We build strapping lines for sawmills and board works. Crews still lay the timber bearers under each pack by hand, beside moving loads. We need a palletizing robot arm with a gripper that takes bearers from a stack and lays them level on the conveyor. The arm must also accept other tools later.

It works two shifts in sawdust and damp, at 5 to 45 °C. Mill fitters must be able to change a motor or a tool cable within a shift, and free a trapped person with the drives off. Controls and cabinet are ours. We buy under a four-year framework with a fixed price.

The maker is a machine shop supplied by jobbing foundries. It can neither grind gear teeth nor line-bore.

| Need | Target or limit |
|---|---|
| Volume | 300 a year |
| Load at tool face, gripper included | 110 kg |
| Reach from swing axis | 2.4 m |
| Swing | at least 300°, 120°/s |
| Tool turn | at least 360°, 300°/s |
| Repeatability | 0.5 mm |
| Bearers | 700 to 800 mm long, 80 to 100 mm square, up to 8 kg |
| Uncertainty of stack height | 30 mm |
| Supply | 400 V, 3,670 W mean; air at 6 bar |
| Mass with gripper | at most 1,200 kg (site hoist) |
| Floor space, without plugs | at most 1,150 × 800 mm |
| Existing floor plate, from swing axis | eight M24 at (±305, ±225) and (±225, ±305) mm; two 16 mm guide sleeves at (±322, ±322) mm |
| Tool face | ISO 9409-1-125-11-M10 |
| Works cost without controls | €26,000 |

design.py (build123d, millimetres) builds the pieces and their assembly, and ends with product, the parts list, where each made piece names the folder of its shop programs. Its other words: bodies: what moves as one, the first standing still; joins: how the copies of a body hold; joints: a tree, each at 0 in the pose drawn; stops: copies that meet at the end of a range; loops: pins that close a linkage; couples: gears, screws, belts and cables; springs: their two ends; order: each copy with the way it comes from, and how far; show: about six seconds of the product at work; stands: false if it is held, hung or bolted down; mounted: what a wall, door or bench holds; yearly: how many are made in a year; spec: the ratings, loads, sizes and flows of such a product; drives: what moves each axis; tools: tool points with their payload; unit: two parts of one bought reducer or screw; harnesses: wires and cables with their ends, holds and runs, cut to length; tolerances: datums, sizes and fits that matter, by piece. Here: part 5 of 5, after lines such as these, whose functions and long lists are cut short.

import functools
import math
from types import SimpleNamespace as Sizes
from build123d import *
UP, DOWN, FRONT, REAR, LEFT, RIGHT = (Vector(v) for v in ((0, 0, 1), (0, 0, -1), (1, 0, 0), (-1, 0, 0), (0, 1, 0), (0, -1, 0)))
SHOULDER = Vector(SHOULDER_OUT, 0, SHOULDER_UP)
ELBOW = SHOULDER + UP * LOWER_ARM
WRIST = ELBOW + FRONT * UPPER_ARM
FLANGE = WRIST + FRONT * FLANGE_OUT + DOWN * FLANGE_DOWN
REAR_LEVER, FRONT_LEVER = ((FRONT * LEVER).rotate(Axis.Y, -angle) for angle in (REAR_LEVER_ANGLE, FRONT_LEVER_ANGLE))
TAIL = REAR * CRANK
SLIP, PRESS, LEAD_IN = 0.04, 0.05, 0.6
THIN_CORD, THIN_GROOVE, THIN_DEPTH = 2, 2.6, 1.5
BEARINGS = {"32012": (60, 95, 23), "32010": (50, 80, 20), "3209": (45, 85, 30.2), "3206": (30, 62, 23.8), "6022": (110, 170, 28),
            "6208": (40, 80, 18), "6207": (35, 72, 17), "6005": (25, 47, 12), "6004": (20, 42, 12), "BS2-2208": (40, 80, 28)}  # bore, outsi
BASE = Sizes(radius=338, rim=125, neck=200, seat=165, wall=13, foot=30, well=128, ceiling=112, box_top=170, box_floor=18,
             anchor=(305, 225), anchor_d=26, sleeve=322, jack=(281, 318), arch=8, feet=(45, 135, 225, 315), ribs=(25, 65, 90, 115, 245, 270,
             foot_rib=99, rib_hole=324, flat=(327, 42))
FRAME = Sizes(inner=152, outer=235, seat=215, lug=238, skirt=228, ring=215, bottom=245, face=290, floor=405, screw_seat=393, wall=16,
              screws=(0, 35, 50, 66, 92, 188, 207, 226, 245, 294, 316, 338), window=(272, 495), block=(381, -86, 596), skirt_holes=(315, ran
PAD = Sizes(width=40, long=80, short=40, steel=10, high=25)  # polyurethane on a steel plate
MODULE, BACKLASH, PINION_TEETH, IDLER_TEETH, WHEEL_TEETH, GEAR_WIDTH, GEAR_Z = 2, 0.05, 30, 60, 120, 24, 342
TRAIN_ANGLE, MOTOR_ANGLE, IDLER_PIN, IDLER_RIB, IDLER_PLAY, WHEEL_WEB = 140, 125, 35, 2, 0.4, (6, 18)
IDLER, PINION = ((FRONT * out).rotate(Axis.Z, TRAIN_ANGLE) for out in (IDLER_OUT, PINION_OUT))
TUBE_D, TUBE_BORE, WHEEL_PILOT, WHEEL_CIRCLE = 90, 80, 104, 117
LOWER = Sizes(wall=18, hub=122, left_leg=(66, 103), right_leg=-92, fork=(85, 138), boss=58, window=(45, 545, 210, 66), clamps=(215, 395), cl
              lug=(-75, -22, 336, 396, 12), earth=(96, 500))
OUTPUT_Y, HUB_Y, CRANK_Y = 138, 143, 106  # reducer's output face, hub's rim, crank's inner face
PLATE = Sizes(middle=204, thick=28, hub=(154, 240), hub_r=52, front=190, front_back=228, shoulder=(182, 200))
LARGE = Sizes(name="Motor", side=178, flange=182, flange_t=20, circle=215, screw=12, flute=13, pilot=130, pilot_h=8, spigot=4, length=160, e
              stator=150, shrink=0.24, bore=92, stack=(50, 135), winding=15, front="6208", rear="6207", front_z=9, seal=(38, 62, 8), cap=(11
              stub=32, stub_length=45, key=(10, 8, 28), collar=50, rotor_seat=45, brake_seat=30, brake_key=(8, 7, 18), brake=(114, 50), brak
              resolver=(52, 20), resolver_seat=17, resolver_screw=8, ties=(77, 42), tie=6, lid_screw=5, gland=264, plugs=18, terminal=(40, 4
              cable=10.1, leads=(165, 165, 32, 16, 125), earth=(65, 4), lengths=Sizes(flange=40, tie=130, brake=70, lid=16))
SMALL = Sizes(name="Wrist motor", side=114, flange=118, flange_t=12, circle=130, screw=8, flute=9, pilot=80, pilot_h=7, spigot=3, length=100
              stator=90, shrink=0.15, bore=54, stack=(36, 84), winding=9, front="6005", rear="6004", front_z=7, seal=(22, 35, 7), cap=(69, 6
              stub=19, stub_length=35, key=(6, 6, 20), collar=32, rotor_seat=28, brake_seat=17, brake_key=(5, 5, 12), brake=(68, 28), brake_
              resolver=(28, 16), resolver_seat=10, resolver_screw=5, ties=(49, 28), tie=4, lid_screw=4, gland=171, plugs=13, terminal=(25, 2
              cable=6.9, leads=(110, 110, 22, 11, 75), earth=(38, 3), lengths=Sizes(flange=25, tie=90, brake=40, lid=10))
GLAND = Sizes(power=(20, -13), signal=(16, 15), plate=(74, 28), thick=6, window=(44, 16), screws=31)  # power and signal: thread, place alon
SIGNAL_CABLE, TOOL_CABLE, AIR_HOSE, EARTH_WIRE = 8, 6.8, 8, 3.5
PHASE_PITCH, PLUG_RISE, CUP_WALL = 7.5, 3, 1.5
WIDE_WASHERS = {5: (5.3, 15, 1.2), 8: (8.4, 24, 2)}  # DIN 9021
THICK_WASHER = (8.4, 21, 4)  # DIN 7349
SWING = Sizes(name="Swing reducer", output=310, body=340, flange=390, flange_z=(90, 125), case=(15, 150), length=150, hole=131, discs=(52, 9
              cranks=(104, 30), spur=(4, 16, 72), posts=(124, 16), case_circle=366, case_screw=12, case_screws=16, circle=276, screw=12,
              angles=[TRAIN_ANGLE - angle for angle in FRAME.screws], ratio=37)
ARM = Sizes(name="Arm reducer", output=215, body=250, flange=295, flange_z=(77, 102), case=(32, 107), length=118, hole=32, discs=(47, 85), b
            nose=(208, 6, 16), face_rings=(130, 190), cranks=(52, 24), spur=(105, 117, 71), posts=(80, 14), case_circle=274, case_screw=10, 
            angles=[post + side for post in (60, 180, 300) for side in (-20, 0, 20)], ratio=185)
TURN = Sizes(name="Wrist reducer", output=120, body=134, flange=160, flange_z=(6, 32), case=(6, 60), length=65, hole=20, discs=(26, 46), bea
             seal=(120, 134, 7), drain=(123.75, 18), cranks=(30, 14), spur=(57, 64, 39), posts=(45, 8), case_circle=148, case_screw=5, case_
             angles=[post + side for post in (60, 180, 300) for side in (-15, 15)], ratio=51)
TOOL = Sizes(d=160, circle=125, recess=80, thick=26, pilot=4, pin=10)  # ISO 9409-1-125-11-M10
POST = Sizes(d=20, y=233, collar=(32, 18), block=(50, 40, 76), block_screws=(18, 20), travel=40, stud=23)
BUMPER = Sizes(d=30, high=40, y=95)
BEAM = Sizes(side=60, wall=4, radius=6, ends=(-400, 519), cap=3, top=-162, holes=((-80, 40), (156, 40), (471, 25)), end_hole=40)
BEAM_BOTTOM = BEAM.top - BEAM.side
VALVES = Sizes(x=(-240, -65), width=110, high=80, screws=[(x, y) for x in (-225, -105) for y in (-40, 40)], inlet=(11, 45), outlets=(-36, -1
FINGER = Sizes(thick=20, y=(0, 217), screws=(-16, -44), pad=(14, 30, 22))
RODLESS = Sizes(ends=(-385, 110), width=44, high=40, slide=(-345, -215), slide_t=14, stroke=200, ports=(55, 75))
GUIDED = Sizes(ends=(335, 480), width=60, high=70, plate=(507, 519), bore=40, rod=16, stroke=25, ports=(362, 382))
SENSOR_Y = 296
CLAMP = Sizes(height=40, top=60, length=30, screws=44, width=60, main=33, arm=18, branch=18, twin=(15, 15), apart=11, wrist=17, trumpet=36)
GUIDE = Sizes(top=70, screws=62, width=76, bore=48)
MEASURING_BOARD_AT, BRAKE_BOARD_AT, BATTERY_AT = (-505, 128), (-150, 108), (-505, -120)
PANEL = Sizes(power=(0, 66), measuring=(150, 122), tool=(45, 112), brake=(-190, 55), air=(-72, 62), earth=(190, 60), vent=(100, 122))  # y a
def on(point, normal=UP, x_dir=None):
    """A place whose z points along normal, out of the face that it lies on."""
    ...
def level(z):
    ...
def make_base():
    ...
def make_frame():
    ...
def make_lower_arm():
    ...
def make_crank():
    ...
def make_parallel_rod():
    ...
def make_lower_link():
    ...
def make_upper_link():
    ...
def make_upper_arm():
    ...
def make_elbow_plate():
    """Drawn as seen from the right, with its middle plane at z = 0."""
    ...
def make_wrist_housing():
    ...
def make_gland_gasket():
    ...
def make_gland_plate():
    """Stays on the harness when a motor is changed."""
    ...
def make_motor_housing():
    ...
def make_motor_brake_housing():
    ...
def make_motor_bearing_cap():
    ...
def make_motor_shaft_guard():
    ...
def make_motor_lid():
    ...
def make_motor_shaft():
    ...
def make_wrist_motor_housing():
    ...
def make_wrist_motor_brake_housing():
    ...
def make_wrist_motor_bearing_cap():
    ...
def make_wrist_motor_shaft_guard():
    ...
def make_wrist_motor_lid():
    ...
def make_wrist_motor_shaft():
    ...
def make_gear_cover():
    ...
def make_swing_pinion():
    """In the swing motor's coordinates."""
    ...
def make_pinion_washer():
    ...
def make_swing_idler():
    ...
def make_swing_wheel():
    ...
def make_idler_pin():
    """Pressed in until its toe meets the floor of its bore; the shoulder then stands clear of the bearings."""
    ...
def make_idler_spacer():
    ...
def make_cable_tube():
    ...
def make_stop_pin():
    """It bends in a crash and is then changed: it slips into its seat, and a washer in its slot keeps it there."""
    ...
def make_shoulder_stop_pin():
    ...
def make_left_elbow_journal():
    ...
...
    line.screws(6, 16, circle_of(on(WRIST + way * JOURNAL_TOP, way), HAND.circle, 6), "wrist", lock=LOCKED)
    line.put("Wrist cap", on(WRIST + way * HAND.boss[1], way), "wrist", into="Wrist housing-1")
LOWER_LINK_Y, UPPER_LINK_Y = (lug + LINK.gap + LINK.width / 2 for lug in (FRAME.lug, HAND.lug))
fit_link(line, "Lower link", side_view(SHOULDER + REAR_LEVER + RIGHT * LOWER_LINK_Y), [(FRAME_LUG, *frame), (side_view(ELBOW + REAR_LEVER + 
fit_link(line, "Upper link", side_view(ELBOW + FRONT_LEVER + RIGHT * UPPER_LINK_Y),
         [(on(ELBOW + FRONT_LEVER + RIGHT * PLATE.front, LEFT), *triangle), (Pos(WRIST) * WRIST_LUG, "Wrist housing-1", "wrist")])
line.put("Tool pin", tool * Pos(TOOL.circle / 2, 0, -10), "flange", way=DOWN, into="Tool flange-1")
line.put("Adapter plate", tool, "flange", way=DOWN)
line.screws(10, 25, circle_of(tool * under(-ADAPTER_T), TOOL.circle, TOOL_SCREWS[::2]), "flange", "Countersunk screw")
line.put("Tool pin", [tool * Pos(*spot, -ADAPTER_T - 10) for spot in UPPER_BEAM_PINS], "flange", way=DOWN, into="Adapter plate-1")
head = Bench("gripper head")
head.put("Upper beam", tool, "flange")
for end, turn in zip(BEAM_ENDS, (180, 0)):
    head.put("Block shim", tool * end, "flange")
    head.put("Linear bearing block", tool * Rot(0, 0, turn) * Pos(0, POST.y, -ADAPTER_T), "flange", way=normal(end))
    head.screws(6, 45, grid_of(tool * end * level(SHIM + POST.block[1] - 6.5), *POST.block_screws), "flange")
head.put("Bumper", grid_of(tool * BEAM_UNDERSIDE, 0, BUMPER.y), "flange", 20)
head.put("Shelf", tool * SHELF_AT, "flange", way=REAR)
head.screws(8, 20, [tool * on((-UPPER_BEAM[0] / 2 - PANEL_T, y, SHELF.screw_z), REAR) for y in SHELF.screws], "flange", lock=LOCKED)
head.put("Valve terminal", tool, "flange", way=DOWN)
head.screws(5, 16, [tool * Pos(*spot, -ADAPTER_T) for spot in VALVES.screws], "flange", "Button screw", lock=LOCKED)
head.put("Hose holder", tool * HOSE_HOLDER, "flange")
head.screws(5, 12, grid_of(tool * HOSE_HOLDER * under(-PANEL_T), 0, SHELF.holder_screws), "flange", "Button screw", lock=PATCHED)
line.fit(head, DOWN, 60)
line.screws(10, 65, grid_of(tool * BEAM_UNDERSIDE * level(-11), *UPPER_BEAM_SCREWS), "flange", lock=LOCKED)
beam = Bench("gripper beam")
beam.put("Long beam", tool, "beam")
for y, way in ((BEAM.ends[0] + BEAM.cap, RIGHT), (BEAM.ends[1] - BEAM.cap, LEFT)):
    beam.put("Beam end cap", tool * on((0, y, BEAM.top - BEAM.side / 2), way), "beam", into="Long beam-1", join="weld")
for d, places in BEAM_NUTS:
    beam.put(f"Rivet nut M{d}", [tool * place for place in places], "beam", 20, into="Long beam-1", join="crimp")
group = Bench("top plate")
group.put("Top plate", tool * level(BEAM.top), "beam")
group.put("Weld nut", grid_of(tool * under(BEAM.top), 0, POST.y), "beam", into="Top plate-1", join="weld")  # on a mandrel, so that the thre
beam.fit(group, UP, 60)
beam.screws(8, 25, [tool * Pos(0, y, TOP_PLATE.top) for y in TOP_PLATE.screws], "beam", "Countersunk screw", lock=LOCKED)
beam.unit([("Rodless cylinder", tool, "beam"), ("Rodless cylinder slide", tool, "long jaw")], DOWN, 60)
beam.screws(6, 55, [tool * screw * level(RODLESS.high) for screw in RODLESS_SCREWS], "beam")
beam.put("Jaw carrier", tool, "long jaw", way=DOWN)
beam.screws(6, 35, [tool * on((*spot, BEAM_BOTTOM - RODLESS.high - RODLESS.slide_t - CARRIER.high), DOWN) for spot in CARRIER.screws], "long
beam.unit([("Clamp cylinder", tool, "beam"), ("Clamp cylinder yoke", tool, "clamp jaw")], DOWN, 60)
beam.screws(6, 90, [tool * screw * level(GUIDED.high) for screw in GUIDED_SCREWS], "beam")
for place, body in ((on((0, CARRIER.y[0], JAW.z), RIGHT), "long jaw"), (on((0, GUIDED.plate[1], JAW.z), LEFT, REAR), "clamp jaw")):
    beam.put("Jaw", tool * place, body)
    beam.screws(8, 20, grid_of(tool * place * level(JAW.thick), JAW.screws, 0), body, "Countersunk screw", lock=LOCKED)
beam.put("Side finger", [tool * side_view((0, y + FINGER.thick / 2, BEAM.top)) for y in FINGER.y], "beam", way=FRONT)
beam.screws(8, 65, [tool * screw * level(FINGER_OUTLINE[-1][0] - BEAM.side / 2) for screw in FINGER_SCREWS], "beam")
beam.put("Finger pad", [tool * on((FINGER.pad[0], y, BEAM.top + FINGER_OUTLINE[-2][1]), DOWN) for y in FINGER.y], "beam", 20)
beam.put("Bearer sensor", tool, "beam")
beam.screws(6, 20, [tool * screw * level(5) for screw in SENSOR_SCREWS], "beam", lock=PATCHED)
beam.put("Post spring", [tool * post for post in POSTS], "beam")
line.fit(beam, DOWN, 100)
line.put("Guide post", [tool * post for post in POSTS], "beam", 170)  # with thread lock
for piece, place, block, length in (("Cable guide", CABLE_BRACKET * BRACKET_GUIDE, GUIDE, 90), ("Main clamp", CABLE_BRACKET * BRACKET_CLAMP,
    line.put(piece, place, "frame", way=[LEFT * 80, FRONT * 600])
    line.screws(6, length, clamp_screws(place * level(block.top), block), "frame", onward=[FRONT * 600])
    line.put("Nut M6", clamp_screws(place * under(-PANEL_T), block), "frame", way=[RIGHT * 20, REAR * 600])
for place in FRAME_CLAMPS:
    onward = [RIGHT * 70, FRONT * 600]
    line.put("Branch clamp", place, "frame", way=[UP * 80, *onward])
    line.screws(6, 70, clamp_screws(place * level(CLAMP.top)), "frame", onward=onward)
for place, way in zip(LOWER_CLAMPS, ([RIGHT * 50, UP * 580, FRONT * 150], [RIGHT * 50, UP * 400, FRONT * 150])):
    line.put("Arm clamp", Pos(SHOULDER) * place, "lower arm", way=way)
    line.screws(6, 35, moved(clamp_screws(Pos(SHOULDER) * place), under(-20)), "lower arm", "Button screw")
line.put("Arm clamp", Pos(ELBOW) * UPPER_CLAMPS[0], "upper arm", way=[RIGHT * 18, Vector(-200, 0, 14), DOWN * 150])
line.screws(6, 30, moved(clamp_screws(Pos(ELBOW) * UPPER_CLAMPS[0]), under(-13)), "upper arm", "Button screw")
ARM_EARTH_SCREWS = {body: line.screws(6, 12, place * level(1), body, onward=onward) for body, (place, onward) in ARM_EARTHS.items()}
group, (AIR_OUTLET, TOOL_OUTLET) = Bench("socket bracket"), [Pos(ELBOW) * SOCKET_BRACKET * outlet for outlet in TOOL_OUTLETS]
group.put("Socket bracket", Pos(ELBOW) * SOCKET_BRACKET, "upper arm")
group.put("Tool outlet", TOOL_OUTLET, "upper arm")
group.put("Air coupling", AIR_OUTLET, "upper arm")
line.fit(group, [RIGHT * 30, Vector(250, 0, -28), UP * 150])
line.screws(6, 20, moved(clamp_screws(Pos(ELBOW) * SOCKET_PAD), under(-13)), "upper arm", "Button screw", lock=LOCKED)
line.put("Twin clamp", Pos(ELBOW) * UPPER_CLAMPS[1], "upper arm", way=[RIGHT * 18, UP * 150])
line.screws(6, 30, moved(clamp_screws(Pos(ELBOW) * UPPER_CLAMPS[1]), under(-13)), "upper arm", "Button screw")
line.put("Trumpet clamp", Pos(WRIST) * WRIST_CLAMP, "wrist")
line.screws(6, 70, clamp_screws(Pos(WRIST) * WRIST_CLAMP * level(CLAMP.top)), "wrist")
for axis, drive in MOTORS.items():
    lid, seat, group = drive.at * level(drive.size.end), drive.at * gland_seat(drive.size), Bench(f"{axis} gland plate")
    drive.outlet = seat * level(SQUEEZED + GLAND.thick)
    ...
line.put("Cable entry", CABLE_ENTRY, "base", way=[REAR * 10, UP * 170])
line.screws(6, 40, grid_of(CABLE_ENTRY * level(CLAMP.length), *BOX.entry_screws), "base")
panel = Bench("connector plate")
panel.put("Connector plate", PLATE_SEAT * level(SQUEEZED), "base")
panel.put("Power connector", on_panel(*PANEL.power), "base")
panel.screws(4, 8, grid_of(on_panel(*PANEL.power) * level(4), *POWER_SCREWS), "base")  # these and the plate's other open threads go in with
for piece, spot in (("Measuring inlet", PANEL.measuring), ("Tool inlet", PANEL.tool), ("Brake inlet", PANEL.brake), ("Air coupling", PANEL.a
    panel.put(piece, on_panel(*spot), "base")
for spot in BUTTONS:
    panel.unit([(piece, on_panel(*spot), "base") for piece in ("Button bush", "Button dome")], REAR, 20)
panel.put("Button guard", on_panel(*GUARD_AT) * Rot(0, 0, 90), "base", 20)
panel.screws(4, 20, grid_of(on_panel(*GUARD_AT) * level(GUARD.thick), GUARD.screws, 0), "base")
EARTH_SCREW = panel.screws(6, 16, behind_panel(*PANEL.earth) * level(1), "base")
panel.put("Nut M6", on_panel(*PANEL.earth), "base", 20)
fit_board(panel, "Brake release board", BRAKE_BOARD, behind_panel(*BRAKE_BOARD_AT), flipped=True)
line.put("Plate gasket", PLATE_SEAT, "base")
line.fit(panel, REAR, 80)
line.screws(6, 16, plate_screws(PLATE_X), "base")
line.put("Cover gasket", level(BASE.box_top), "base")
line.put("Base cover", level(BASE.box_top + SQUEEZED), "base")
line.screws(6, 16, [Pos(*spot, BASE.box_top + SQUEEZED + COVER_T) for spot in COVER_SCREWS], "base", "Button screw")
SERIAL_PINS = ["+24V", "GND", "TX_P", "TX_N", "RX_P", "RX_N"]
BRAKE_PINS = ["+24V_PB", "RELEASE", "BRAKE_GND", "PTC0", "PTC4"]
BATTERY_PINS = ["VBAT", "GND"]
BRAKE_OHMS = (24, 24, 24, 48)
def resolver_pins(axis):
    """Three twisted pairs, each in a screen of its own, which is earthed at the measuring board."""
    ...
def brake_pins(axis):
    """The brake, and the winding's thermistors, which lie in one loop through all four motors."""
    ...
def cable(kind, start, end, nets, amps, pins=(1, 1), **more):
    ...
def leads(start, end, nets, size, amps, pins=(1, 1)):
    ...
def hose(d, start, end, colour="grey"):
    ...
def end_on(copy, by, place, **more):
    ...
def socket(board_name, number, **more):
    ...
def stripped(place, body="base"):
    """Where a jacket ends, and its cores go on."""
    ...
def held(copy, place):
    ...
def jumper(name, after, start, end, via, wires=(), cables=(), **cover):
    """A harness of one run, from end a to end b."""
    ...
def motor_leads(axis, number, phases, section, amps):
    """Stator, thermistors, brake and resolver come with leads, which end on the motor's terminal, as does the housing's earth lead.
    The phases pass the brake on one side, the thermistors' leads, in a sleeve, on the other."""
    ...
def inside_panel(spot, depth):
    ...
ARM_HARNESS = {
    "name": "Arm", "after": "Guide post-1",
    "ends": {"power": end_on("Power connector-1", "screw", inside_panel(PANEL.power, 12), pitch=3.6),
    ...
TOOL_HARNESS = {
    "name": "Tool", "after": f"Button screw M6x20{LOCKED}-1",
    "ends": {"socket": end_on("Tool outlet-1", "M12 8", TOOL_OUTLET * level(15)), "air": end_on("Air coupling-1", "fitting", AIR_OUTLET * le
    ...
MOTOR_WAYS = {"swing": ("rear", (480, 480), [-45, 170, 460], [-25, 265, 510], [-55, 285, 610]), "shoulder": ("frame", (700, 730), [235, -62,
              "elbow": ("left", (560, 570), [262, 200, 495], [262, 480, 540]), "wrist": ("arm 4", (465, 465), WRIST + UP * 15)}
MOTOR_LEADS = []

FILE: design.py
for number, (axis, (clamp, lengths, *way)) in enumerate(MOTOR_WAYS.items(), 1):
    drive, phases, resolver, brake = MOTORS[axis], [f"{phase}{number}" for phase in "UVW"], resolver_pins(number), brake_pins(number)
    motor, brake_amps, power_pin, signal_pin = drive.size, 24 / BRAKE_OHMS[number - 1], 4 * number - 3, 13 * number - 12
    section, amps, plug, tail = (2.5, 15, "Mega-Fit 2x2", 120) if motor is LARGE else (0.75, 3, "Micro-Fit 2x2", 72)
    pair = (("power", phases + ["PE"], f"4x{section}", motor.cable, amps, power_pin, plug, GLAND.power[1]),
            ("signal", resolver + brake, "10x0.25", SIGNAL_CABLE, brake_amps, signal_pin, "Micro-Fit 2x7", GLAND.signal[1]))
    for (name, nets, make_up, d, load, pin, housing, x), gland, length in zip(pair, drive.glands, lengths):
        end, jacket_end = f"{axis} {name}", f"{axis} {name} cores"
        ARM_HARNESS["ends"][end] = end_on(drive.terminal, housing, drive.at * on((math.copysign(motor.plugs, x), motor.terminal[1], motor.gland + PLUG_RISE), RIGHT),
                                          fitted_in_place=True)  # at the harness bench, once gland and gland plate are threaded on; it never comes off again
        ARM_HARNESS["ends"][jacket_end] = stripped(drive.outlet * Pos(x, 0, -12), drive.body)
        ARM_HARNESS["holds"][gland] = held(gland, drive.outlet * Pos(x, 0, 15))
        ARM_HARNESS["runs"].append([clamp, length, *(xyz(Plane(drive.outlet).x_dir * x + Vector(point)) for point in way), gland, 27, jacket_end, tail, end])
        ARM_HARNESS["cables"].append(cable(f"{make_up} screened robot cable, PTFE cores, 600 V", f"{name} cores", jacket_end, nets, load, (pin, 1), d=d))
        ARM_HARNESS["wires"] += leads(jacket_end, end, nets, f"{make_up.split('x')[1]} mm2 PTFE 600 V", load)
    ARM_HARNESS["ends"][f"board {number}"] = socket("Measuring", number, keyed="axis number and lead length")
    ARM_HARNESS["runs"].append({"via": [f"board {number}", 195 - 15 * number, "signal cores"], "cover": "twisted"})
    ARM_HARNESS["wires"] += leads("power", "power cores", phases + ["PE"], f"{section} mm2 PTFE 600 V", amps, (power_pin, power_pin))
    ARM_HARNESS["wires"] += leads(f"board {number}", "signal cores", resolver, "0.25 mm2 PTFE 600 V", 0, (1, signal_pin))
    ARM_HARNESS["wires"] += leads("brakes", "signal cores", brake, "0.25 mm2 PTFE 600 V", brake_amps, (power_pin, signal_pin + len(resolver)))
    MOTOR_LEADS += motor_leads(axis, number, phases, f"{section} mm2 PTFE 600 V", amps)

# Rails, all but VBAT from the controller's cabinet, where they are fused, and where the stop buttons cut the drives and RELEASE:
#   U V W 1 to 4   four servo drives, 400 V, 15 A (wrist 3 A)  power connector, arm harness, motor terminals, stators
#   RELEASE        24 V 3.5 A, and +24V_PB for the buttons     brake inlet, brake release board with a 1.5 A fuse a brake, arm harness, brakes
#   PTC0 to PTC4   the controller's thermistor input, 2 mA     brake inlet, brake release board, arm harness, the four windings in turn
#   +24V           24 V 0.4 A, with RS-422                     measuring inlet, measuring board, signal cables, resolvers
#   VBAT           3.6 V 0.4 mA while the cabinet is off       battery, measuring board, which then pulses the resolvers and counts the turns
#   +24V_TOOL      24 V 0.2 A, four valve outputs, two inputs  tool inlet, arm harness, tool outlet, tool harness, valve terminal, bearer sensor
#   air            6 bar                                       two air couplings, 8 mm hoses, valve terminal, 6 mm hoses, both cylinders
BOX_WIRED = "@connector plate"
HARNESSES = [
    ARM_HARNESS, TOOL_HARNESS, *MOTOR_LEADS,
    jumper("Serial line", BOX_WIRED, end_on("Measuring inlet-1", "solder", inside_panel(PANEL.measuring, 12), pitch=1.6), socket("Measuring", 5), [160], leads("a", "b", SERIAL_PINS, "AWG24", 0.4), cover="twisted"),
    jumper("Brake supply", BOX_WIRED, end_on("Brake inlet-1", "solder", inside_panel(PANEL.brake, 12), pitch=2.6), socket("Brake release", 1), [85], leads("a", "b", BRAKE_PINS, "0.75 mm2", 3.5)),
    jumper("Battery leads", BOX_WIRED, end_on("Battery-1", "lead", Pos(*BATTERY_AT, BASE.box_floor + 19), pitch=3), socket("Measuring", 6), [320, [-470, 0, 130]], leads("a", "b", BATTERY_PINS, "AWG24", 0.01)),
    jumper("Earth bond", BOX_WIRED, end_on("Power connector-1", "screw", inside_panel(PANEL.power, 12) * Pos(24, -12, 0)),
           end_on(EARTH_SCREW, "ring M6", on(behind_panel(*PANEL.earth).position, RIGHT, FRONT)), [175, [-600, 110, 55]], [["PE", "a.1", "b.1", "2.5 mm2 green-yellow"]]),
]
for k, (outlet, port) in enumerate(zip(VALVE_OUTLETS, RODLESS_PORTS + GUIDED_PORTS)):
    cylinder = "Rodless cylinder-1" if k < 2 else "Clamp cylinder-1"
    HARNESSES.append(jumper(f"Hose {k + 1}", "Guide post-1", end_on("Valve terminal-1", "fitting", tool * outlet * level(12)), end_on(cylinder, "fitting", tool * port * level(12)), [200 if k < 2 else 440], cables=[hose(6, "a", "b")]))
HARNESSES.append(jumper("Sensor cable", "Guide post-1", end_on("Valve terminal-1", "M8 3", tool * on((-90, VALVES.width / 2, VALVE_TOP - 60), LEFT)),
                        end_on("Bearer sensor-1", "lead", tool * on((-22, SENSOR_Y, BEAM.top + 30), REAR), pitch=1.3), [265], cables=[cable("3x0.25 robot cable", "a", "b", ["+24V_TOOL", "TOOL_GND", "BEARER"], 0.05)]))


def hinge(name, parent, body, at, axis=LEFT, **more):
    return {"name": name, "type": "hinge", "on": parent, "moves": body, "at": xyz(at), "axis": xyz(axis), **more}


def slide(name, parent, body, at, axis, stroke):
    return {"name": name, "type": "slide", "on": parent, "moves": body, "at": xyz(FLANGE + at), "axis": xyz(axis), "range": [0, stroke]}


def servo(axis, rated, peak, speed):
    return {"joint": axis, "by": [MOTORS[axis].stator, MOTORS[axis].rotor], "rated": rated, "peak": peak, "speed": speed, "brake": True}


if __name__ == "__main__":
    assembly = Compound(children=[
        *[at * piece for piece in [make_base()] for at in PLACES["Base"]],  # Base
        *[at * piece for piece in [make_frame()] for at in PLACES["Frame"]],  # Frame
        *[at * piece for piece in [make_lower_arm()] for at in PLACES["Lower arm"]],  # Lower arm
        *[at * piece for piece in [make_crank()] for at in PLACES["Crank"]],  # Crank
        *[at * piece for piece in [make_parallel_rod()] for at in PLACES["Parallel rod"]],  # Parallel rod
        *[at * piece for piece in [make_upper_arm()] for at in PLACES["Upper arm"]],  # Upper arm
        *[at * piece for piece in [make_elbow_plate()] for at in PLACES["Elbow plate"]],  # Elbow plate
        *[at * piece for piece in [make_lower_link()] for at in PLACES["Lower link"]],  # Lower link
        *[at * piece for piece in [make_upper_link()] for at in PLACES["Upper link"]],  # Upper link
        *[at * piece for piece in [make_wrist_housing()] for at in PLACES["Wrist housing"]],  # Wrist housing
        *[at * piece for piece in [make_gear_cover()] for at in PLACES["Gear cover"]],  # Gear cover
        *[at * piece for piece in [make_motor_housing()] for at in PLACES["Motor housing"]],  # Motor housing
        *[at * piece for piece in [make_motor_brake_housing()] for at in PLACES["Motor brake housing"]],  # Motor brake housing
        *[at * piece for piece in [make_wrist_motor_housing()] for at in PLACES["Wrist motor housing"]],  # Wrist motor housing
        *[at * piece for piece in [make_wrist_motor_brake_housing()] for at in PLACES["Wrist motor brake housing"]],  # Wrist motor brake housing
        *[at * piece for piece in [make_motor_lid()] for at in PLACES["Motor lid"]],  # Motor lid
        *[at * piece for piece in [make_wrist_motor_lid()] for at in PLACES["Wrist motor lid"]],  # Wrist motor lid
        *[at * piece for piece in [make_motor_bearing_cap()] for at in PLACES["Motor bearing cap"]],  # Motor bearing cap
        *[at * piece for piece in [make_wrist_motor_bearing_cap()] for at in PLACES["Wrist motor bearing cap"]],  # Wrist motor bearing cap
        *[at * piece for piece in [make_motor_shaft_guard()] for at in PLACES["Motor shaft guard"]],  # Motor shaft guard
        *[at * piece for piece in [make_wrist_motor_shaft_guard()] for at in PLACES["Wrist motor shaft guard"]],  # Wrist motor shaft guard
        *[at * piece for piece in [make_link_cap()] for at in PLACES["Link cap"]],  # Link cap
        *[at * piece for piece in [make_plate_cap()] for at in PLACES["Plate cap"]],  # Plate cap
        *[at * piece for piece in [make_wrist_cap()] for at in PLACES["Wrist cap"]],  # Wrist cap
        *[at * piece for piece in [make_elbow_cap()] for at in PLACES["Elbow cap"]],  # Elbow cap
        *[at * piece for piece in [make_gland_plate()] for at in PLACES["Gland plate"]],  # Gland plate
        *[at * piece for piece in [make_gland_gasket()] for at in PLACES["Gland gasket"]],  # Gland gasket
        *[at * piece for piece in [make_plate_gasket()] for at in PLACES["Plate gasket"]],  # Plate gasket
        *[at * piece for piece in [make_cover_gasket()] for at in PLACES["Cover gasket"]],  # Cover gasket
        *[at * piece for piece in [make_wrist_shim()] for at in PLACES["Wrist shim"]],  # Wrist shim
        *[at * piece for piece in [make_block_shim()] for at in PLACES["Block shim"]],  # Block shim
        *[at * piece for piece in [make_swing_pinion()] for at in PLACES["Swing pinion"]],  # Swing pinion
        *[at * piece for piece in [make_swing_idler()] for at in PLACES["Swing idler"]],  # Swing idler
        *[at * piece for piece in [make_swing_wheel()] for at in PLACES["Swing wheel"]],  # Swing wheel
        *[at * piece for piece in [make_motor_shaft()] for at in PLACES["Motor shaft"]],  # Motor shaft
        *[at * piece for piece in [make_wrist_motor_shaft()] for at in PLACES["Wrist motor shaft"]],  # Wrist motor shaft
        *[at * piece for piece in [make_left_elbow_journal()] for at in PLACES["Left elbow journal"]],  # Left elbow journal
        *[at * piece for piece in [make_right_elbow_journal()] for at in PLACES["Right elbow journal"]],  # Right elbow journal
        *[at * piece for piece in [make_elbow_spacer()] for at in PLACES["Elbow spacer"]],  # Elbow spacer
        *[at * piece for piece in [make_taper_sleeve()] for at in PLACES["Taper sleeve"]],  # Taper sleeve
        *[at * piece for piece in [make_wrist_journal()] for at in PLACES["Wrist journal"]],  # Wrist journal
        *[at * piece for piece in [make_rod_shaft()] for at in PLACES["Rod shaft"]],  # Rod shaft
        *[at * piece for piece in [make_link_pin()] for at in PLACES["Link pin"]],  # Link pin
        *[at * piece for piece in [make_idler_pin()] for at in PLACES["Idler pin"]],  # Idler pin
        *[at * piece for piece in [make_rod_sleeve()] for at in PLACES["Rod sleeve"]],  # Rod sleeve
        *[at * piece for piece in [make_link_spacer()] for at in PLACES["Link spacer"]],  # Link spacer
        *[at * piece for piece in [make_idler_spacer()] for at in PLACES["Idler spacer"]],  # Idler spacer
        *[at * piece for piece in [make_pinion_washer()] for at in PLACES["Pinion washer"]],  # Pinion washer
        *[at * piece for piece in [make_tool_flange()] for at in PLACES["Tool flange"]],  # Tool flange
        *[at * piece for piece in [make_stop_pin()] for at in PLACES["Stop pin"]],  # Stop pin
        *[at * piece for piece in [make_shoulder_stop_pin()] for at in PLACES["Shoulder stop pin"]],  # Shoulder stop pin
        *[at * piece for piece in [make_cable_tube()] for at in PLACES["Cable tube"]],  # Cable tube
        *[at * piece for piece in [make_base_cover()] for at in PLACES["Base cover"]],  # Base cover
        *[at * piece for piece in [make_connector_plate()] for at in PLACES["Connector plate"]],  # Connector plate
        *[at * piece for piece in [make_button_guard()] for at in PLACES["Button guard"]],  # Button guard
        *[at * piece for piece in [make_cable_bracket()] for at in PLACES["Cable bracket"]],  # Cable bracket
        *[at * piece for piece in [make_cable_tray()] for at in PLACES["Cable tray"]],  # Cable tray
        *[at * piece for piece in [make_socket_bracket()] for at in PLACES["Socket bracket"]],  # Socket bracket
        *[at * piece for piece in [make_jaw()] for at in PLACES["Jaw"]],  # Jaw
        *[at * piece for piece in [make_measuring_board()] for at in PLACES["Measuring board"]],  # Measuring board
        *[at * piece for piece in [make_brake_release_board()] for at in PLACES["Brake release board"]],  # Brake release board
        *[at * piece for piece in [make_upper_beam()] for at in PLACES["Upper beam"]],  # Upper beam

        *[at * piece for piece in [make_shelf()] for at in PLACES["Shelf"]],  # Shelf
        *[at * piece for piece in [make_long_beam()] for at in PLACES["Long beam"]],  # Long beam
        *[at * piece for piece in [make_beam_end_cap()] for at in PLACES["Beam end cap"]],  # Beam end cap
        *[at * piece for piece in [make_adapter_plate()] for at in PLACES["Adapter plate"]],  # Adapter plate
        *[at * piece for piece in [make_side_finger()] for at in PLACES["Side finger"]],  # Side finger
        *[at * piece for piece in [make_jaw_carrier()] for at in PLACES["Jaw carrier"]],  # Jaw carrier
        *[at * piece for piece in [make_top_plate()] for at in PLACES["Top plate"]],  # Top plate
        *[at * piece for piece in [make_guide_post()] for at in PLACES["Guide post"]],  # Guide post
        *[at * piece for piece in [make_post_spring()] for at in PLACES["Post spring"]],  # Post spring
        *[at * piece for piece in [reducer_case(SWING)] for at in PLACES["Swing reducer case"]],  # Swing reducer case
        *[at * piece for piece in [reducer_carrier(SWING)] for at in PLACES["Swing reducer carrier"]],  # Swing reducer carrier
        *[at * piece for piece in [reducer_disc(SWING)] for at in PLACES["Swing reducer disc"]],  # Swing reducer disc
        *[at * piece for piece in [reducer_crankshaft(SWING)] for at in PLACES["Swing reducer crankshaft"]],  # Swing reducer crankshaft
        *[at * piece for piece in [reducer_main_bearing(SWING)] for at in PLACES["Swing reducer main bearing"]],  # Swing reducer main bearing
        *[at * piece for piece in [reducer_case(ARM)] for at in PLACES["Arm reducer case"]],  # Arm reducer case
        *[at * piece for piece in [reducer_carrier(ARM)] for at in PLACES["Arm reducer carrier"]],  # Arm reducer carrier
        *[at * piece for piece in [reducer_disc(ARM)] for at in PLACES["Arm reducer disc"]],  # Arm reducer disc
        *[at * piece for piece in [reducer_crankshaft(ARM)] for at in PLACES["Arm reducer crankshaft"]],  # Arm reducer crankshaft
        *[at * piece for piece in [reducer_main_bearing(ARM)] for at in PLACES["Arm reducer main bearing"]],  # Arm reducer main bearing
        *[at * piece for piece in [reducer_case(TURN)] for at in PLACES["Wrist reducer case"]],  # Wrist reducer case
        *[at * piece for piece in [reducer_carrier(TURN)] for at in PLACES["Wrist reducer carrier"]],  # Wrist reducer carrier
        *[at * piece for piece in [reducer_disc(TURN)] for at in PLACES["Wrist reducer disc"]],  # Wrist reducer disc
        *[at * piece for piece in [reducer_crankshaft(TURN)] for at in PLACES["Wrist reducer crankshaft"]],  # Wrist reducer crankshaft
        *[at * piece for piece in [reducer_main_bearing(TURN)] for at in PLACES["Wrist reducer main bearing"]],  # Wrist reducer main bearing
        *[at * piece for piece in [make_swing_reducer_centre_shaft()] for at in PLACES["Swing reducer centre shaft"]],  # Swing reducer centre shaft
        *[at * piece for piece in [make_arm_reducer_input_gear()] for at in PLACES["Arm reducer input gear"]],  # Arm reducer input gear
        *[at * piece for piece in [make_wrist_reducer_input_gear()] for at in PLACES["Wrist reducer input gear"]],  # Wrist reducer input gear
        *[at * piece for piece in [motor_stator(LARGE)] for at in PLACES["Motor stator"]],  # Motor stator
        *[at * piece for piece in [motor_rotor(LARGE)] for at in PLACES["Motor rotor"]],  # Motor rotor
        *[at * piece for piece in [motor_brake(LARGE)] for at in PLACES["Motor brake"]],  # Motor brake
        *[at * piece for piece in [motor_brake_disc(LARGE)] for at in PLACES["Motor brake disc"]],  # Motor brake disc
        *[at * piece for piece in [motor_resolver(LARGE)] for at in PLACES["Motor resolver"]],  # Motor resolver
        *[at * piece for piece in [motor_resolver_rotor(LARGE)] for at in PLACES["Motor resolver rotor"]],  # Motor resolver rotor
        *[at * piece for piece in [motor_terminal(LARGE)] for at in PLACES["Motor terminal"]],  # Motor terminal
        *[at * piece for piece in [cable_gland(GLAND.power[0], LARGE.cable)] for at in PLACES["Motor gland"]],  # Motor gland
        *[at * piece for piece in [motor_wave_spring(LARGE)] for at in PLACES["Motor wave spring"]],  # Motor wave spring
        *[at * piece for piece in [motor_stator(SMALL)] for at in PLACES["Wrist motor stator"]],  # Wrist motor stator
        *[at * piece for piece in [motor_rotor(SMALL)] for at in PLACES["Wrist motor rotor"]],  # Wrist motor rotor
        *[at * piece for piece in [motor_brake(SMALL)] for at in PLACES["Wrist motor brake"]],  # Wrist motor brake
        *[at * piece for piece in [motor_brake_disc(SMALL)] for at in PLACES["Wrist motor brake disc"]],  # Wrist motor brake disc
        *[at * piece for piece in [motor_resolver(SMALL)] for at in PLACES["Wrist motor resolver"]],  # Wrist motor resolver
        *[at * piece for piece in [motor_resolver_rotor(SMALL)] for at in PLACES["Wrist motor resolver rotor"]],  # Wrist motor resolver rotor
        *[at * piece for piece in [motor_terminal(SMALL)] for at in PLACES["Wrist motor terminal"]],  # Wrist motor terminal
        *[at * piece for piece in [cable_gland(GLAND.power[0], SMALL.cable)] for at in PLACES["Wrist motor gland"]],  # Wrist motor gland
        *[at * piece for piece in [cable_gland(GLAND.signal[0], SIGNAL_CABLE)] for at in PLACES["Signal gland"]],  # Signal gland
        *[at * piece for piece in [motor_wave_spring(SMALL)] for at in PLACES["Wrist motor wave spring"]],  # Wrist motor wave spring
        *[at * piece for piece in [make_oil_plug()] for at in PLACES["Oil plug"]],  # Oil plug
        *[at * piece for piece in [buffer(40, 36)] for at in PLACES["Damper"]],  # Damper
        *[at * piece for piece in [buffer(BUMPER.d, BUMPER.high)] for at in PLACES["Bumper"]],  # Bumper
        *[at * piece for piece in [buffer(*FINGER.pad[1:])] for at in PLACES["Finger pad"]],  # Finger pad
        *[at * piece for piece in [make_stop_sleeve()] for at in PLACES["Stop sleeve"]],  # Stop sleeve
        *[at * piece for piece in [stop_pad(PAD.long)] for at in PLACES["Long stop pad"]],  # Long stop pad
        *[at * piece for piece in [stop_pad(PAD.short)] for at in PLACES["Short stop pad"]],  # Short stop pad
        *[at * piece for piece in [grub(12, 8)] for at in PLACES["Drain plug"]],  # Drain plug
        *[at * piece for piece in [ring(12.2, 16, SEAL_WASHER, 0)] for at in PLACES["Plug washer"]],  # Plug washer
        *[at * piece for piece in [ring(*SPRING_WASHER, 0)] for at in PLACES["Spring washer"]],  # Spring washer
        *[at * piece for piece in [ring(25, 35, IDLER_RIB, 0)] for at in PLACES["Support ring"]],  # Support ring
        *[at * piece for piece in [grub(5, 6)] for at in PLACES["Set screw"]],  # Set screw
        *[at * piece for piece in [make_stator_key_screw()] for at in PLACES["Stator key screw"]],  # Stator key screw
        *[at * piece for piece in [make_nut_m6()] for at in PLACES["Nut M6"]],  # Nut M6
        *[at * piece for piece in [make_weld_nut()] for at in PLACES["Weld nut"]],  # Weld nut
        *[at * piece for piece in [rivet_nut(6)] for at in PLACES["Rivet nut M6"]],  # Rivet nut M6
        *[at * piece for piece in [rivet_nut(8)] for at in PLACES["Rivet nut M8"]],  # Rivet nut M8
        *[at * piece for piece in [make_tie_rod()] for at in PLACES["Tie rod"]],  # Tie rod
        *[at * piece for piece in [make_tie_rod_nut()] for at in PLACES["Tie rod nut"]],  # Tie rod nut
        *[at * piece for piece in [ring(17, 30, 3, 0)] for at in PLACES["Tie rod washer"]],  # Tie rod washer
        *[at * piece for piece in [ring(*THICK_WASHER, 0)] for at in PLACES["Thick washer"]],  # Thick washer
        *[at * piece for piece in [ring(*WIDE_WASHERS[5], 0)] for at in PLACES["Wide washer M5"]],  # Wide washer M5
        *[at * piece for piece in [ring(*WIDE_WASHERS[8], 0)] for at in PLACES["Wide washer M8"]],  # Wide washer M8
        *[at * piece for piece in [ring(0, TOOL.pin, 20)] for at in PLACES["Tool pin"]],  # Tool pin
        *[at * piece for piece in [harness_clamp(CLAMP.main)] for at in PLACES["Main clamp"]],  # Main clamp
        *[at * piece for piece in [harness_clamp(GUIDE.bore, block=GUIDE)] for at in PLACES["Cable guide"]],  # Cable guide
        *[at * piece for piece in [harness_clamp(CLAMP.branch)] for at in PLACES["Branch clamp"]],  # Branch clamp
        *[at * piece for piece in [harness_clamp(CLAMP.arm, tapped_foot=True)] for at in PLACES["Arm clamp"]],  # Arm clamp
        *[at * piece for piece in [make_trumpet_clamp()] for at in PLACES["Trumpet clamp"]],  # Trumpet clamp
        *[at * piece for piece in [harness_clamp(*CLAMP.twin, tapped_foot=True)] for at in PLACES["Twin clamp"]],  # Twin clamp
        *[at * piece for piece in [make_hose_holder()] for at in PLACES["Hose holder"]],  # Hose holder
        *[at * piece for piece in [make_cable_entry()] for at in PLACES["Cable entry"]],  # Cable entry
        *[at * piece for piece in [make_power_connector()] for at in PLACES["Power connector"]],  # Power connector
        *[at * piece for piece in [panel_socket(8)] for at in PLACES["Measuring inlet"]],  # Measuring inlet
        *[at * piece for piece in [panel_socket(12)] for at in PLACES["Tool inlet"]],  # Tool inlet
        *[at * piece for piece in [panel_socket(5)] for at in PLACES["Brake inlet"]],  # Brake inlet
        *[at * piece for piece in [panel_socket(8, female=True)] for at in PLACES["Tool outlet"]],  # Tool outlet
        *[at * piece for piece in [make_button_bush()] for at in PLACES["Button bush"]],  # Button bush
        *[at * piece for piece in [make_button_dome()] for at in PLACES["Button dome"]],  # Button dome
        *[at * piece for piece in [make_tube_bush()] for at in PLACES["Tube bush"]],  # Tube bush
        *[at * piece for piece in [make_vent_plug()] for at in PLACES["Vent plug"]],  # Vent plug
        *[at * piece for piece in [make_air_coupling()] for at in PLACES["Air coupling"]],  # Air coupling
        *[at * piece for piece in [make_board_post()] for at in PLACES["Board post"]],  # Board post
        *[at * piece for piece in [make_battery()] for at in PLACES["Battery"]],  # Battery
        *[at * piece for piece in [make_linear_bearing_block()] for at in PLACES["Linear bearing block"]],  # Linear bearing block
        *[at * piece for piece in [make_valve_terminal()] for at in PLACES["Valve terminal"]],  # Valve terminal
        *[at * piece for piece in [make_rodless_cylinder()] for at in PLACES["Rodless cylinder"]],  # Rodless cylinder
        *[at * piece for piece in [make_rodless_cylinder_slide()] for at in PLACES["Rodless cylinder slide"]],  # Rodless cylinder slide
        *[at * piece for piece in [make_clamp_cylinder()] for at in PLACES["Clamp cylinder"]],  # Clamp cylinder
        *[at * piece for piece in [make_clamp_cylinder_yoke()] for at in PLACES["Clamp cylinder yoke"]],  # Clamp cylinder yoke
        *[at * piece for piece in [make_bearer_sensor()] for at in PLACES["Bearer sensor"]],  # Bearer sensor
        *[at * piece for piece in [bearing_ring("3206", outer=False)] for at in PLACES["Bearing 3206 inner ring"]],  # Bearing 3206 inner ring
        *[at * piece for piece in [bearing_ring("3206", outer=True)] for at in PLACES["Bearing 3206 outer ring"]],  # Bearing 3206 outer ring
        *[at * piece for piece in [bearing_ring("3209", outer=False)] for at in PLACES["Bearing 3209 inner ring"]],  # Bearing 3209 inner ring
        *[at * piece for piece in [bearing_ring("3209", outer=True)] for at in PLACES["Bearing 3209 outer ring"]],  # Bearing 3209 outer ring
        *[at * piece for piece in [bearing_ring("6004", outer=False)] for at in PLACES["Bearing 6004 inner ring"]],  # Bearing 6004 inner ring
        *[at * piece for piece in [bearing_ring("6004", outer=True)] for at in PLACES["Bearing 6004 outer ring"]],  # Bearing 6004 outer ring
        *[at * piece for piece in [bearing_ring("6005", outer=False)] for at in PLACES["Bearing 6005 inner ring"]],  # Bearing 6005 inner ring
        *[at * piece for piece in [bearing_ring("6005", outer=True)] for at in PLACES["Bearing 6005 outer ring"]],  # Bearing 6005 outer ring
        *[at * piece for piece in [bearing_ring("6022", outer=False)] for at in PLACES["Bearing 6022 inner ring"]],  # Bearing 6022 inner ring
        *[at * piece for piece in [bearing_ring("6022", outer=True)] for at in PLACES["Bearing 6022 outer ring"]],  # Bearing 6022 outer ring
        *[at * piece for piece in [bearing_ring("6207", outer=False)] for at in PLACES["Bearing 6207 inner ring"]],  # Bearing 6207 inner ring
        *[at * piece for piece in [bearing_ring("6207", outer=True)] for at in PLACES["Bearing 6207 outer ring"]],  # Bearing 6207 outer ring
        *[at * piece for piece in [bearing_ring("6208", outer=False)] for at in PLACES["Bearing 6208 inner ring"]],  # Bearing 6208 inner ring
        *[at * piece for piece in [bearing_ring("6208", outer=True)] for at in PLACES["Bearing 6208 outer ring"]],  # Bearing 6208 outer ring
        *[at * piece for piece in [bearing_ring("32010", outer=False)] for at in PLACES["Bearing 32010 inner ring"]],  # Bearing 32010 inner ring
        *[at * piece for piece in [bearing_ring("32010", outer=True)] for at in PLACES["Bearing 32010 outer ring"]],  # Bearing 32010 outer ring
        *[at * piece for piece in [bearing_ring("BS2-2208", outer=False)] for at in PLACES["Bearing BS2-2208 inner ring"]],  # Bearing BS2-2208 inner ring
        *[at * piece for piece in [bearing_ring("BS2-2208", outer=True)] for at in PLACES["Bearing BS2-2208 outer ring"]],  # Bearing BS2-2208 outer ring
        *[at * piece for piece in [bearing_ring("32012", outer=False)] for at in PLACES["Bearing 32012 inner ring"]],  # Bearing 32012 inner ring
        *[at * piece for piece in [bearing_ring("32012", outer=True)] for at in PLACES["Bearing 32012 outer ring"]],  # Bearing 32012 outer ring
        *[at * piece for piece in [circlip(62, 65, 2)] for at in PLACES["Circlip 62"]],  # Circlip 62
        *[at * piece for piece in [circlip(85, 88.5, 3)] for at in PLACES["Circlip 85"]],  # Circlip 85
        *[at * piece for piece in [parallel_key(5, 5, 12)] for at in PLACES["Key 5x5x12"]],  # Key 5x5x12
        *[at * piece for piece in [parallel_key(6, 6, 20)] for at in PLACES["Key 6x6x20"]],  # Key 6x6x20
        *[at * piece for piece in [parallel_key(8, 7, 18)] for at in PLACES["Key 8x7x18"]],  # Key 8x7x18
        *[at * piece for piece in [parallel_key(10, 8, 28)] for at in PLACES["Key 10x8x28"]],  # Key 10x8x28
        *[at * piece for piece in [lock_nut(6)] for at in PLACES["Lock nut KM6 with thread lock"]],  # Lock nut KM6 with thread lock
        *[at * piece for piece in [lock_nut(10)] for at in PLACES["Lock nut KM10 with thread lock"]],  # Lock nut KM10 with thread lock
        *[at * piece for piece in [lock_nut(15)] for at in PLACES["Lock nut KM15 with thread lock"]],  # Lock nut KM15 with thread lock
        *[at * piece for piece in [o_ring(80)] for at in PLACES["O-ring 80"]],  # O-ring 80
        *[at * piece for piece in [o_ring(46, THIN_CORD)] for at in PLACES["O-ring 46"]],  # O-ring 46
        *[at * piece for piece in [o_ring(79, THIN_CORD)] for at in PLACES["O-ring 79"]],  # O-ring 79
        *[at * piece for piece in [o_ring(94)] for at in PLACES["O-ring 94"]],  # O-ring 94
        *[at * piece for piece in [o_ring(130)] for at in PLACES["O-ring 130"]],  # O-ring 130
        *[at * piece for piece in [o_ring(135, THIN_CORD)] for at in PLACES["O-ring 135"]],  # O-ring 135
        *[at * piece for piece in [o_ring(154)] for at in PLACES["O-ring 154"]],  # O-ring 154
        *[at * piece for piece in [o_ring(190)] for at in PLACES["O-ring 190"]],  # O-ring 190
        *[at * piece for piece in [o_ring(250)] for at in PLACES["O-ring 250"]],  # O-ring 250
        *[at * piece for piece in [o_ring(340)] for at in PLACES["O-ring 340"]],  # O-ring 340
        *[at * piece for piece in [lip_seal(22, 35, 7)] for at in PLACES["Seal 22x35x7"]],  # Seal 22x35x7
        *[at * piece for piece in [lip_seal(38, 62, 8)] for at in PLACES["Seal 38x62x8"]],  # Seal 38x62x8
        *[at * piece for piece in [lip_seal(40, 52, 5)] for at in PLACES["Seal 40x52x5"]],  # Seal 40x52x5
        *[at * piece for piece in [lip_seal(55, 72, 8)] for at in PLACES["Seal 55x72x8"]],  # Seal 55x72x8
        *[at * piece for piece in [lip_seal(55, 85, 8)] for at in PLACES["Seal 55x85x8"]],  # Seal 55x85x8
        *[at * piece for piece in [lip_seal(58, 80, 8)] for at in PLACES["Seal 58x80x8"]],  # Seal 58x80x8
        *[at * piece for piece in [lip_seal(80, 100, 10)] for at in PLACES["Seal 80x100x10"]],  # Seal 80x100x10
        *[at * piece for piece in [lip_seal(90, 110, 12)] for at in PLACES["Seal 90x110x12"]],  # Seal 90x110x12
        *[at * piece for piece in [lip_seal(120, 134, 7)] for at in PLACES["Seal 120x134x7"]],  # Seal 120x134x7
        *[at * piece for piece in [lip_seal(215, 250, 15)] for at in PLACES["Seal 215x250x15"]],  # Seal 215x250x15
        *[at * piece for piece in [lip_seal(340, 372, 16)] for at in PLACES["Seal 340x372x16"]],  # Seal 340x372x16
        *[at * piece for piece in [button_screw(4, 10)] for at in PLACES["Button screw M4x10"]],  # Button screw M4x10
        *[at * piece for piece in [button_screw(5, 10)] for at in PLACES["Button screw M5x10 with thread lock"]],  # Button screw M5x10 with thread lock
        *[at * piece for piece in [button_screw(5, 12)] for at in PLACES["Button screw M5x12 with nylon patch"]],  # Button screw M5x12 with nylon patch
        *[at * piece for piece in [button_screw(5, 16)] for at in PLACES["Button screw M5x16"]],  # Button screw M5x16
        *[at * piece for piece in [button_screw(5, 16)] for at in PLACES["Button screw M5x16 with thread lock"]],  # Button screw M5x16 with thread lock
        *[at * piece for piece in [button_screw(6, 16)] for at in PLACES["Button screw M6x16"]],  # Button screw M6x16
        *[at * piece for piece in [button_screw(6, 20)] for at in PLACES["Button screw M6x20 with thread lock"]],  # Button screw M6x20 with thread lock
        *[at * piece for piece in [button_screw(6, 30)] for at in PLACES["Button screw M6x30"]],  # Button screw M6x30
        *[at * piece for piece in [button_screw(6, 35)] for at in PLACES["Button screw M6x35"]],  # Button screw M6x35
        *[at * piece for piece in [button_screw(8, 16)] for at in PLACES["Button screw M8x16 with thread lock"]],  # Button screw M8x16 with thread lock
        *[at * piece for piece in [countersunk_screw(8, 20)] for at in PLACES["Countersunk screw M8x20 with thread lock"]],  # Countersunk screw M8x20 with thread lock
        *[at * piece for piece in [countersunk_screw(8, 25)] for at in PLACES["Countersunk screw M8x25 with thread lock"]],  # Countersunk screw M8x25 with thread lock
        *[at * piece for piece in [countersunk_screw(10, 25)] for at in PLACES["Countersunk screw M10x25"]],  # Countersunk screw M10x25
        *[at * piece for piece in [cap_screw(3, 6)] for at in PLACES["Screw M3x6"]],  # Screw M3x6
        *[at * piece for piece in [cap_screw(3, 10)] for at in PLACES["Screw M3x10"]],  # Screw M3x10
        *[at * piece for piece in [cap_screw(4, 8)] for at in PLACES["Screw M4x8"]],  # Screw M4x8
        *[at * piece for piece in [cap_screw(4, 10)] for at in PLACES["Screw M4x10"]],  # Screw M4x10
        *[at * piece for piece in [cap_screw(4, 16)] for at in PLACES["Screw M4x16"]],  # Screw M4x16
        *[at * piece for piece in [cap_screw(4, 16)] for at in PLACES["Screw M4x16 with thread lock"]],  # Screw M4x16 with thread lock
        *[at * piece for piece in [cap_screw(4, 20)] for at in PLACES["Screw M4x20"]],  # Screw M4x20
        *[at * piece for piece in [cap_screw(4, 40)] for at in PLACES["Screw M4x40"]],  # Screw M4x40
        *[at * piece for piece in [cap_screw(4, 90)] for at in PLACES["Screw M4x90"]],  # Screw M4x90
        *[at * piece for piece in [cap_screw(5, 16)] for at in PLACES["Screw M5x16 with thread lock"]],  # Screw M5x16 with thread lock
        *[at * piece for piece in [cap_screw(5, 30)] for at in PLACES["Screw M5x30"]],  # Screw M5x30
        *[at * piece for piece in [countersunk_screw(5, 12)] for at in PLACES["Countersunk screw M5x12 with thread lock"]],  # Countersunk screw M5x12 with thread lock
        *[at * piece for piece in [cap_screw(6, 12)] for at in PLACES["Screw M6x12"]],  # Screw M6x12
        *[at * piece for piece in [cap_screw(6, 16)] for at in PLACES["Screw M6x16"]],  # Screw M6x16
        *[at * piece for piece in [cap_screw(6, 16)] for at in PLACES["Screw M6x16 with thread lock"]],  # Screw M6x16 with thread lock
        *[at * piece for piece in [cap_screw(6, 20)] for at in PLACES["Screw M6x20 with nylon patch"]],  # Screw M6x20 with nylon patch
        *[at * piece for piece in [cap_screw(6, 20)] for at in PLACES["Screw M6x20 with thread lock"]],  # Screw M6x20 with thread lock
        *[at * piece for piece in [cap_screw(6, 25)] for at in PLACES["Screw M6x25 with thread lock"]],  # Screw M6x25 with thread lock
        *[at * piece for piece in [cap_screw(6, 35)] for at in PLACES["Screw M6x35"]],  # Screw M6x35
        *[at * piece for piece in [cap_screw(6, 40)] for at in PLACES["Screw M6x40"]],  # Screw M6x40
        *[at * piece for piece in [cap_screw(6, 45)] for at in PLACES["Screw M6x45"]],  # Screw M6x45
        *[at * piece for piece in [cap_screw(6, 55)] for at in PLACES["Screw M6x55"]],  # Screw M6x55
        *[at * piece for piece in [cap_screw(6, 70)] for at in PLACES["Screw M6x70"]],  # Screw M6x70
        *[at * piece for piece in [cap_screw(6, 75)] for at in PLACES["Screw M6x75"]],  # Screw M6x75
        *[at * piece for piece in [cap_screw(6, 90)] for at in PLACES["Screw M6x90"]],  # Screw M6x90
        *[at * piece for piece in [cap_screw(6, 130)] for at in PLACES["Screw M6x130"]],  # Screw M6x130
        *[at * piece for piece in [cap_screw(8, 20)] for at in PLACES["Screw M8x20 with thread lock"]],  # Screw M8x20 with thread lock
        *[at * piece for piece in [cap_screw(8, 25)] for at in PLACES["Screw M8x25"]],  # Screw M8x25
        *[at * piece for piece in [cap_screw(8, 35)] for at in PLACES["Screw M8x35 with thread lock"]],  # Screw M8x35 with thread lock
        *[at * piece for piece in [cap_screw(8, 40)] for at in PLACES["Screw M8x40 with thread lock"]],  # Screw M8x40 with thread lock
        *[at * piece for piece in [cap_screw(8, 65)] for at in PLACES["Screw M8x65"]],  # Screw M8x65
        *[at * piece for piece in [cap_screw(10, 25)] for at in PLACES["Screw M10x25"]],  # Screw M10x25
        *[at * piece for piece in [cap_screw(10, 65)] for at in PLACES["Screw M10x65"]],  # Screw M10x65
        *[at * piece for piece in [cap_screw(10, 65)] for at in PLACES["Screw M10x65 with thread lock"]],  # Screw M10x65 with thread lock
        *[at * piece for piece in [cap_screw(12, 40)] for at in PLACES["Screw M12x40"]],  # Screw M12x40
        *[at * piece for piece in [cap_screw(12, 40)] for at in PLACES["Screw M12x40 with thread lock"]],  # Screw M12x40 with thread lock
        *[at * piece for piece in [cap_screw(12, 55)] for at in PLACES["Screw M12x55"]],  # Screw M12x55
        *[at * piece for piece in [cap_screw(12, 120)] for at in PLACES["Screw M12x120"]],  # Screw M12x120
        *[at * piece for piece in [cap_screw(16, 130)] for at in PLACES["Screw M16x130 with thread lock"]],  # Screw M16x130 with thread lock
    ])

product = {
    "name": "Palletizing robot with bearer gripper",
    "yearly": 300,

    "pieces": PIECES,
    "bodies": BODIES,
    "joins": JOINS,
    "joints": [
        hinge("swing", "base", "frame", UP * FRAME.face, UP, range=[-165, 165]),
        hinge("shoulder", "frame", "lower arm", SHOULDER, range=[-40, 85], after={"elbow": 22.5}),  # the controller keeps shoulder and elbow within 65 degrees of each other
        hinge("elbow", "frame", "crank", SHOULDER, range=[-20, 120], after={"shoulder": 50}),
        hinge("elbow pivot", "lower arm", "upper arm", ELBOW),
        hinge("rod pivot", "crank", "rod", SHOULDER + TAIL),
        hinge("plate pivot", "lower arm", "plate", ELBOW + RIGHT * PLATE.middle),
        hinge("lower link pivot", "frame", "lower link", SHOULDER + REAR_LEVER + RIGHT * LOWER_LINK_Y),
        hinge("wrist pivot", "upper arm", "wrist", WRIST),
        hinge("upper link pivot", "plate", "upper link", ELBOW + FRONT_LEVER + RIGHT * UPPER_LINK_Y),
        hinge("wrist", "wrist", "flange", FLANGE + UP * 50, UP, range=[-300, 300]),
        hinge("swing input", "frame", "swing input", UP * FRAME.face, UP),
        hinge("idler", "frame", "idler", IDLER + UP * GEAR_Z, UP),
        *(hinge(f"{axis} rotor", drive.body, f"{axis} rotor", drive.at.position, UP if axis in ("swing", "wrist") else LEFT) for axis, drive in MOTORS.items()),
        slide("float", "flange", "beam", (0, POST.y, BEAM_MIDDLE), UP, POST.travel),
        slide("long jaw", "beam", "long jaw", (0, RODLESS.slide[1], BEAM_BOTTOM - 20), LEFT, RODLESS.stroke),
        slide("clamp jaw", "beam", "clamp jaw", (0, GUIDED.ends[1], BEAM_BOTTOM - 24), RIGHT, GUIDED.stroke),
    ],
    "loops": [
        {"between": ["rod", "upper arm"], "at": xyz(ELBOW + TAIL), "axis": xyz(LEFT)},
        {"between": ["lower link", "plate"], "at": xyz(ELBOW + REAR_LEVER + RIGHT * LOWER_LINK_Y), "axis": xyz(LEFT)},
        {"between": ["upper link", "wrist"], "at": xyz(WRIST + FRONT_LEVER + RIGHT * UPPER_LINK_Y), "axis": xyz(LEFT)},
    ],
    "stops": [{"joint": "float", "at": 0, "between": ["Guide post-1", "Linear bearing block-1"]}, {"joint": "float", "at": POST.travel, "between": ["Top plate-1", "Bumper-1"]}],
    "couples": [
        {"follows": "swing input", "drive": "swing", "ratio": -SWING.ratio, "between": ["Swing reducer centre shaft-1", "Swing reducer carrier-1"], "unit": True},
        {"follows": "idler", "drive": "swing input", "ratio": -WHEEL_TEETH / IDLER_TEETH, "between": ["Swing idler-1", "Swing wheel-1"]},
        {"follows": "swing rotor", "drive": "idler", "ratio": -IDLER_TEETH / PINION_TEETH, "between": ["Swing pinion-1", "Swing idler-1"]},
        *({"follows": f"{axis} rotor", "drive": axis, "ratio": size.ratio, "between": [MOTORS[axis].gear, f"{size.name} carrier-{number}"], "unit": True}
          for axis, size, number in (("shoulder", ARM, 1), ("elbow", ARM, 2), ("wrist", TURN, 1))),
    ],
    "springs": [{"copy": f"Post spring-{k + 1}", "from": ["beam", xyz(FLANGE + post.position)], "to": ["flange", xyz(FLANGE + post.position + UP * SPRING.fitted)]}
                for k, post in enumerate(POSTS)],
    "drives": [
        servo("swing", 2500, 5500, 145), servo("shoulder", 3700, 7000, 110), servo("elbow", 3700, 7000, 120), servo("wrist", 210, 600, 400),
        {"joint": "long jaw", "by": ["Rodless cylinder-1", "Rodless cylinder slide-1"], "rated": 480, "peak": 480, "speed": 500},  # at 6 bar
        {"joint": "clamp jaw", "by": ["Clamp cylinder-1", "Clamp cylinder yoke-1"], "rated": 630, "peak": 630, "speed": 300},  # the stronger: its end of stroke places the bearer
    ],
    "tools": [{"on": "Tool flange-1", "at": xyz(FLANGE), "payload_kg": 110}],
    "tolerances": {
        "Base": {"general": "ISO 2768-mK", "datums": [[0, 195, BASE.seat], [SWING.body / 2, 0, BASE.seat - 10]],
                 "features": [gauged((SWING.body / 2, 0, BASE.seat - 10)), gauged((TUBE_D / 2, 0, BASE.well - 6), 0.05)]},
        "Frame": {"general": "ISO 2768-mK", "datums": [[0, -150, FRAME.face], [SWING.output / 2, 0, FRAME.face - 4]],
                  "features": [gauged((SWING.output / 2, 0, FRAME.face - 4)),
                               gauged(IDLER + (IDLER_PIN / 2, 0, FRAME.floor - 10), 0.1), gauged(PINION + (LARGE.pilot / 2, 0, FRAME.floor - 6), 0.1),
                               *(gauged(SHOULDER + (ARM.body / 2, side * (FRAME.seat - 20), 0), 0.05) for side in (1, -1))]},
        "Lower arm": {"general": "ISO 2768-mK", "datums": [[0, -OUTPUT_Y, 100], [ARM.nose[0] / 2, -OUTPUT_Y - 2, 0]],
                      "features": [gauged((BEARINGS["6022"][1] / 2, LOWER.left_leg[1] - 10, 0), 0.05)]},
        **{f"{motor.name} housing": {"general": "ISO 2768-mK", "datums": [[motor.flange / 2 - 5, 0, 0], [(motor.pilot - SLIP) / 2, 0, -3]],
                                     "features": [gauged(((motor.pilot - SLIP) / 2, 0, -3), size="h7"), gauged(((motor.stator - motor.shrink) / 2, 0, motor.stack[1]), 0.05)]}
           for motor in (LARGE, SMALL)},
        **{f"{motor.name} brake housing": {"general": "ISO 2768-mK", "datums": [[motor.stator / 2 + 5, 0, motor.length]],
                                           "features": [gauged(((motor.stator - motor.shrink - SLIP / 2) / 2, 0, motor.length - 1), size="h7")]}
           for motor in (LARGE, SMALL)},
        "together": [["Adapter plate", "Upper beam"]],
    },
    "harnesses": HARNESSES,
    "order": line.steps,
    "show": [
        {"move": {"swing": -60, "shoulder": 40, "elbow": 50, "wrist": 60}, "seconds": 1.2},
        {"move": {"long jaw": 120, "clamp jaw": 25}, "seconds": 0.5},
        {"move": {"shoulder": 0, "elbow": 0}, "seconds": 0.8},
        {"move": {"swing": 110, "shoulder": 30, "elbow": 25, "wrist": -110}, "seconds": 1.7},
        {"move": {"long jaw": 0, "clamp jaw": 0}, "seconds": 0.5},
        {"move": {"swing": 0, "shoulder": 0, "elbow": 0, "wrist": 0}, "seconds": 1.3},
    ],
    "stands": False,
    "mounted": ["Base-1"],
    "spec": {"volts": 400, "watts": 3670, "mates": [["Tool flange-1", "PCD 125"]], "grams": 953000},
}
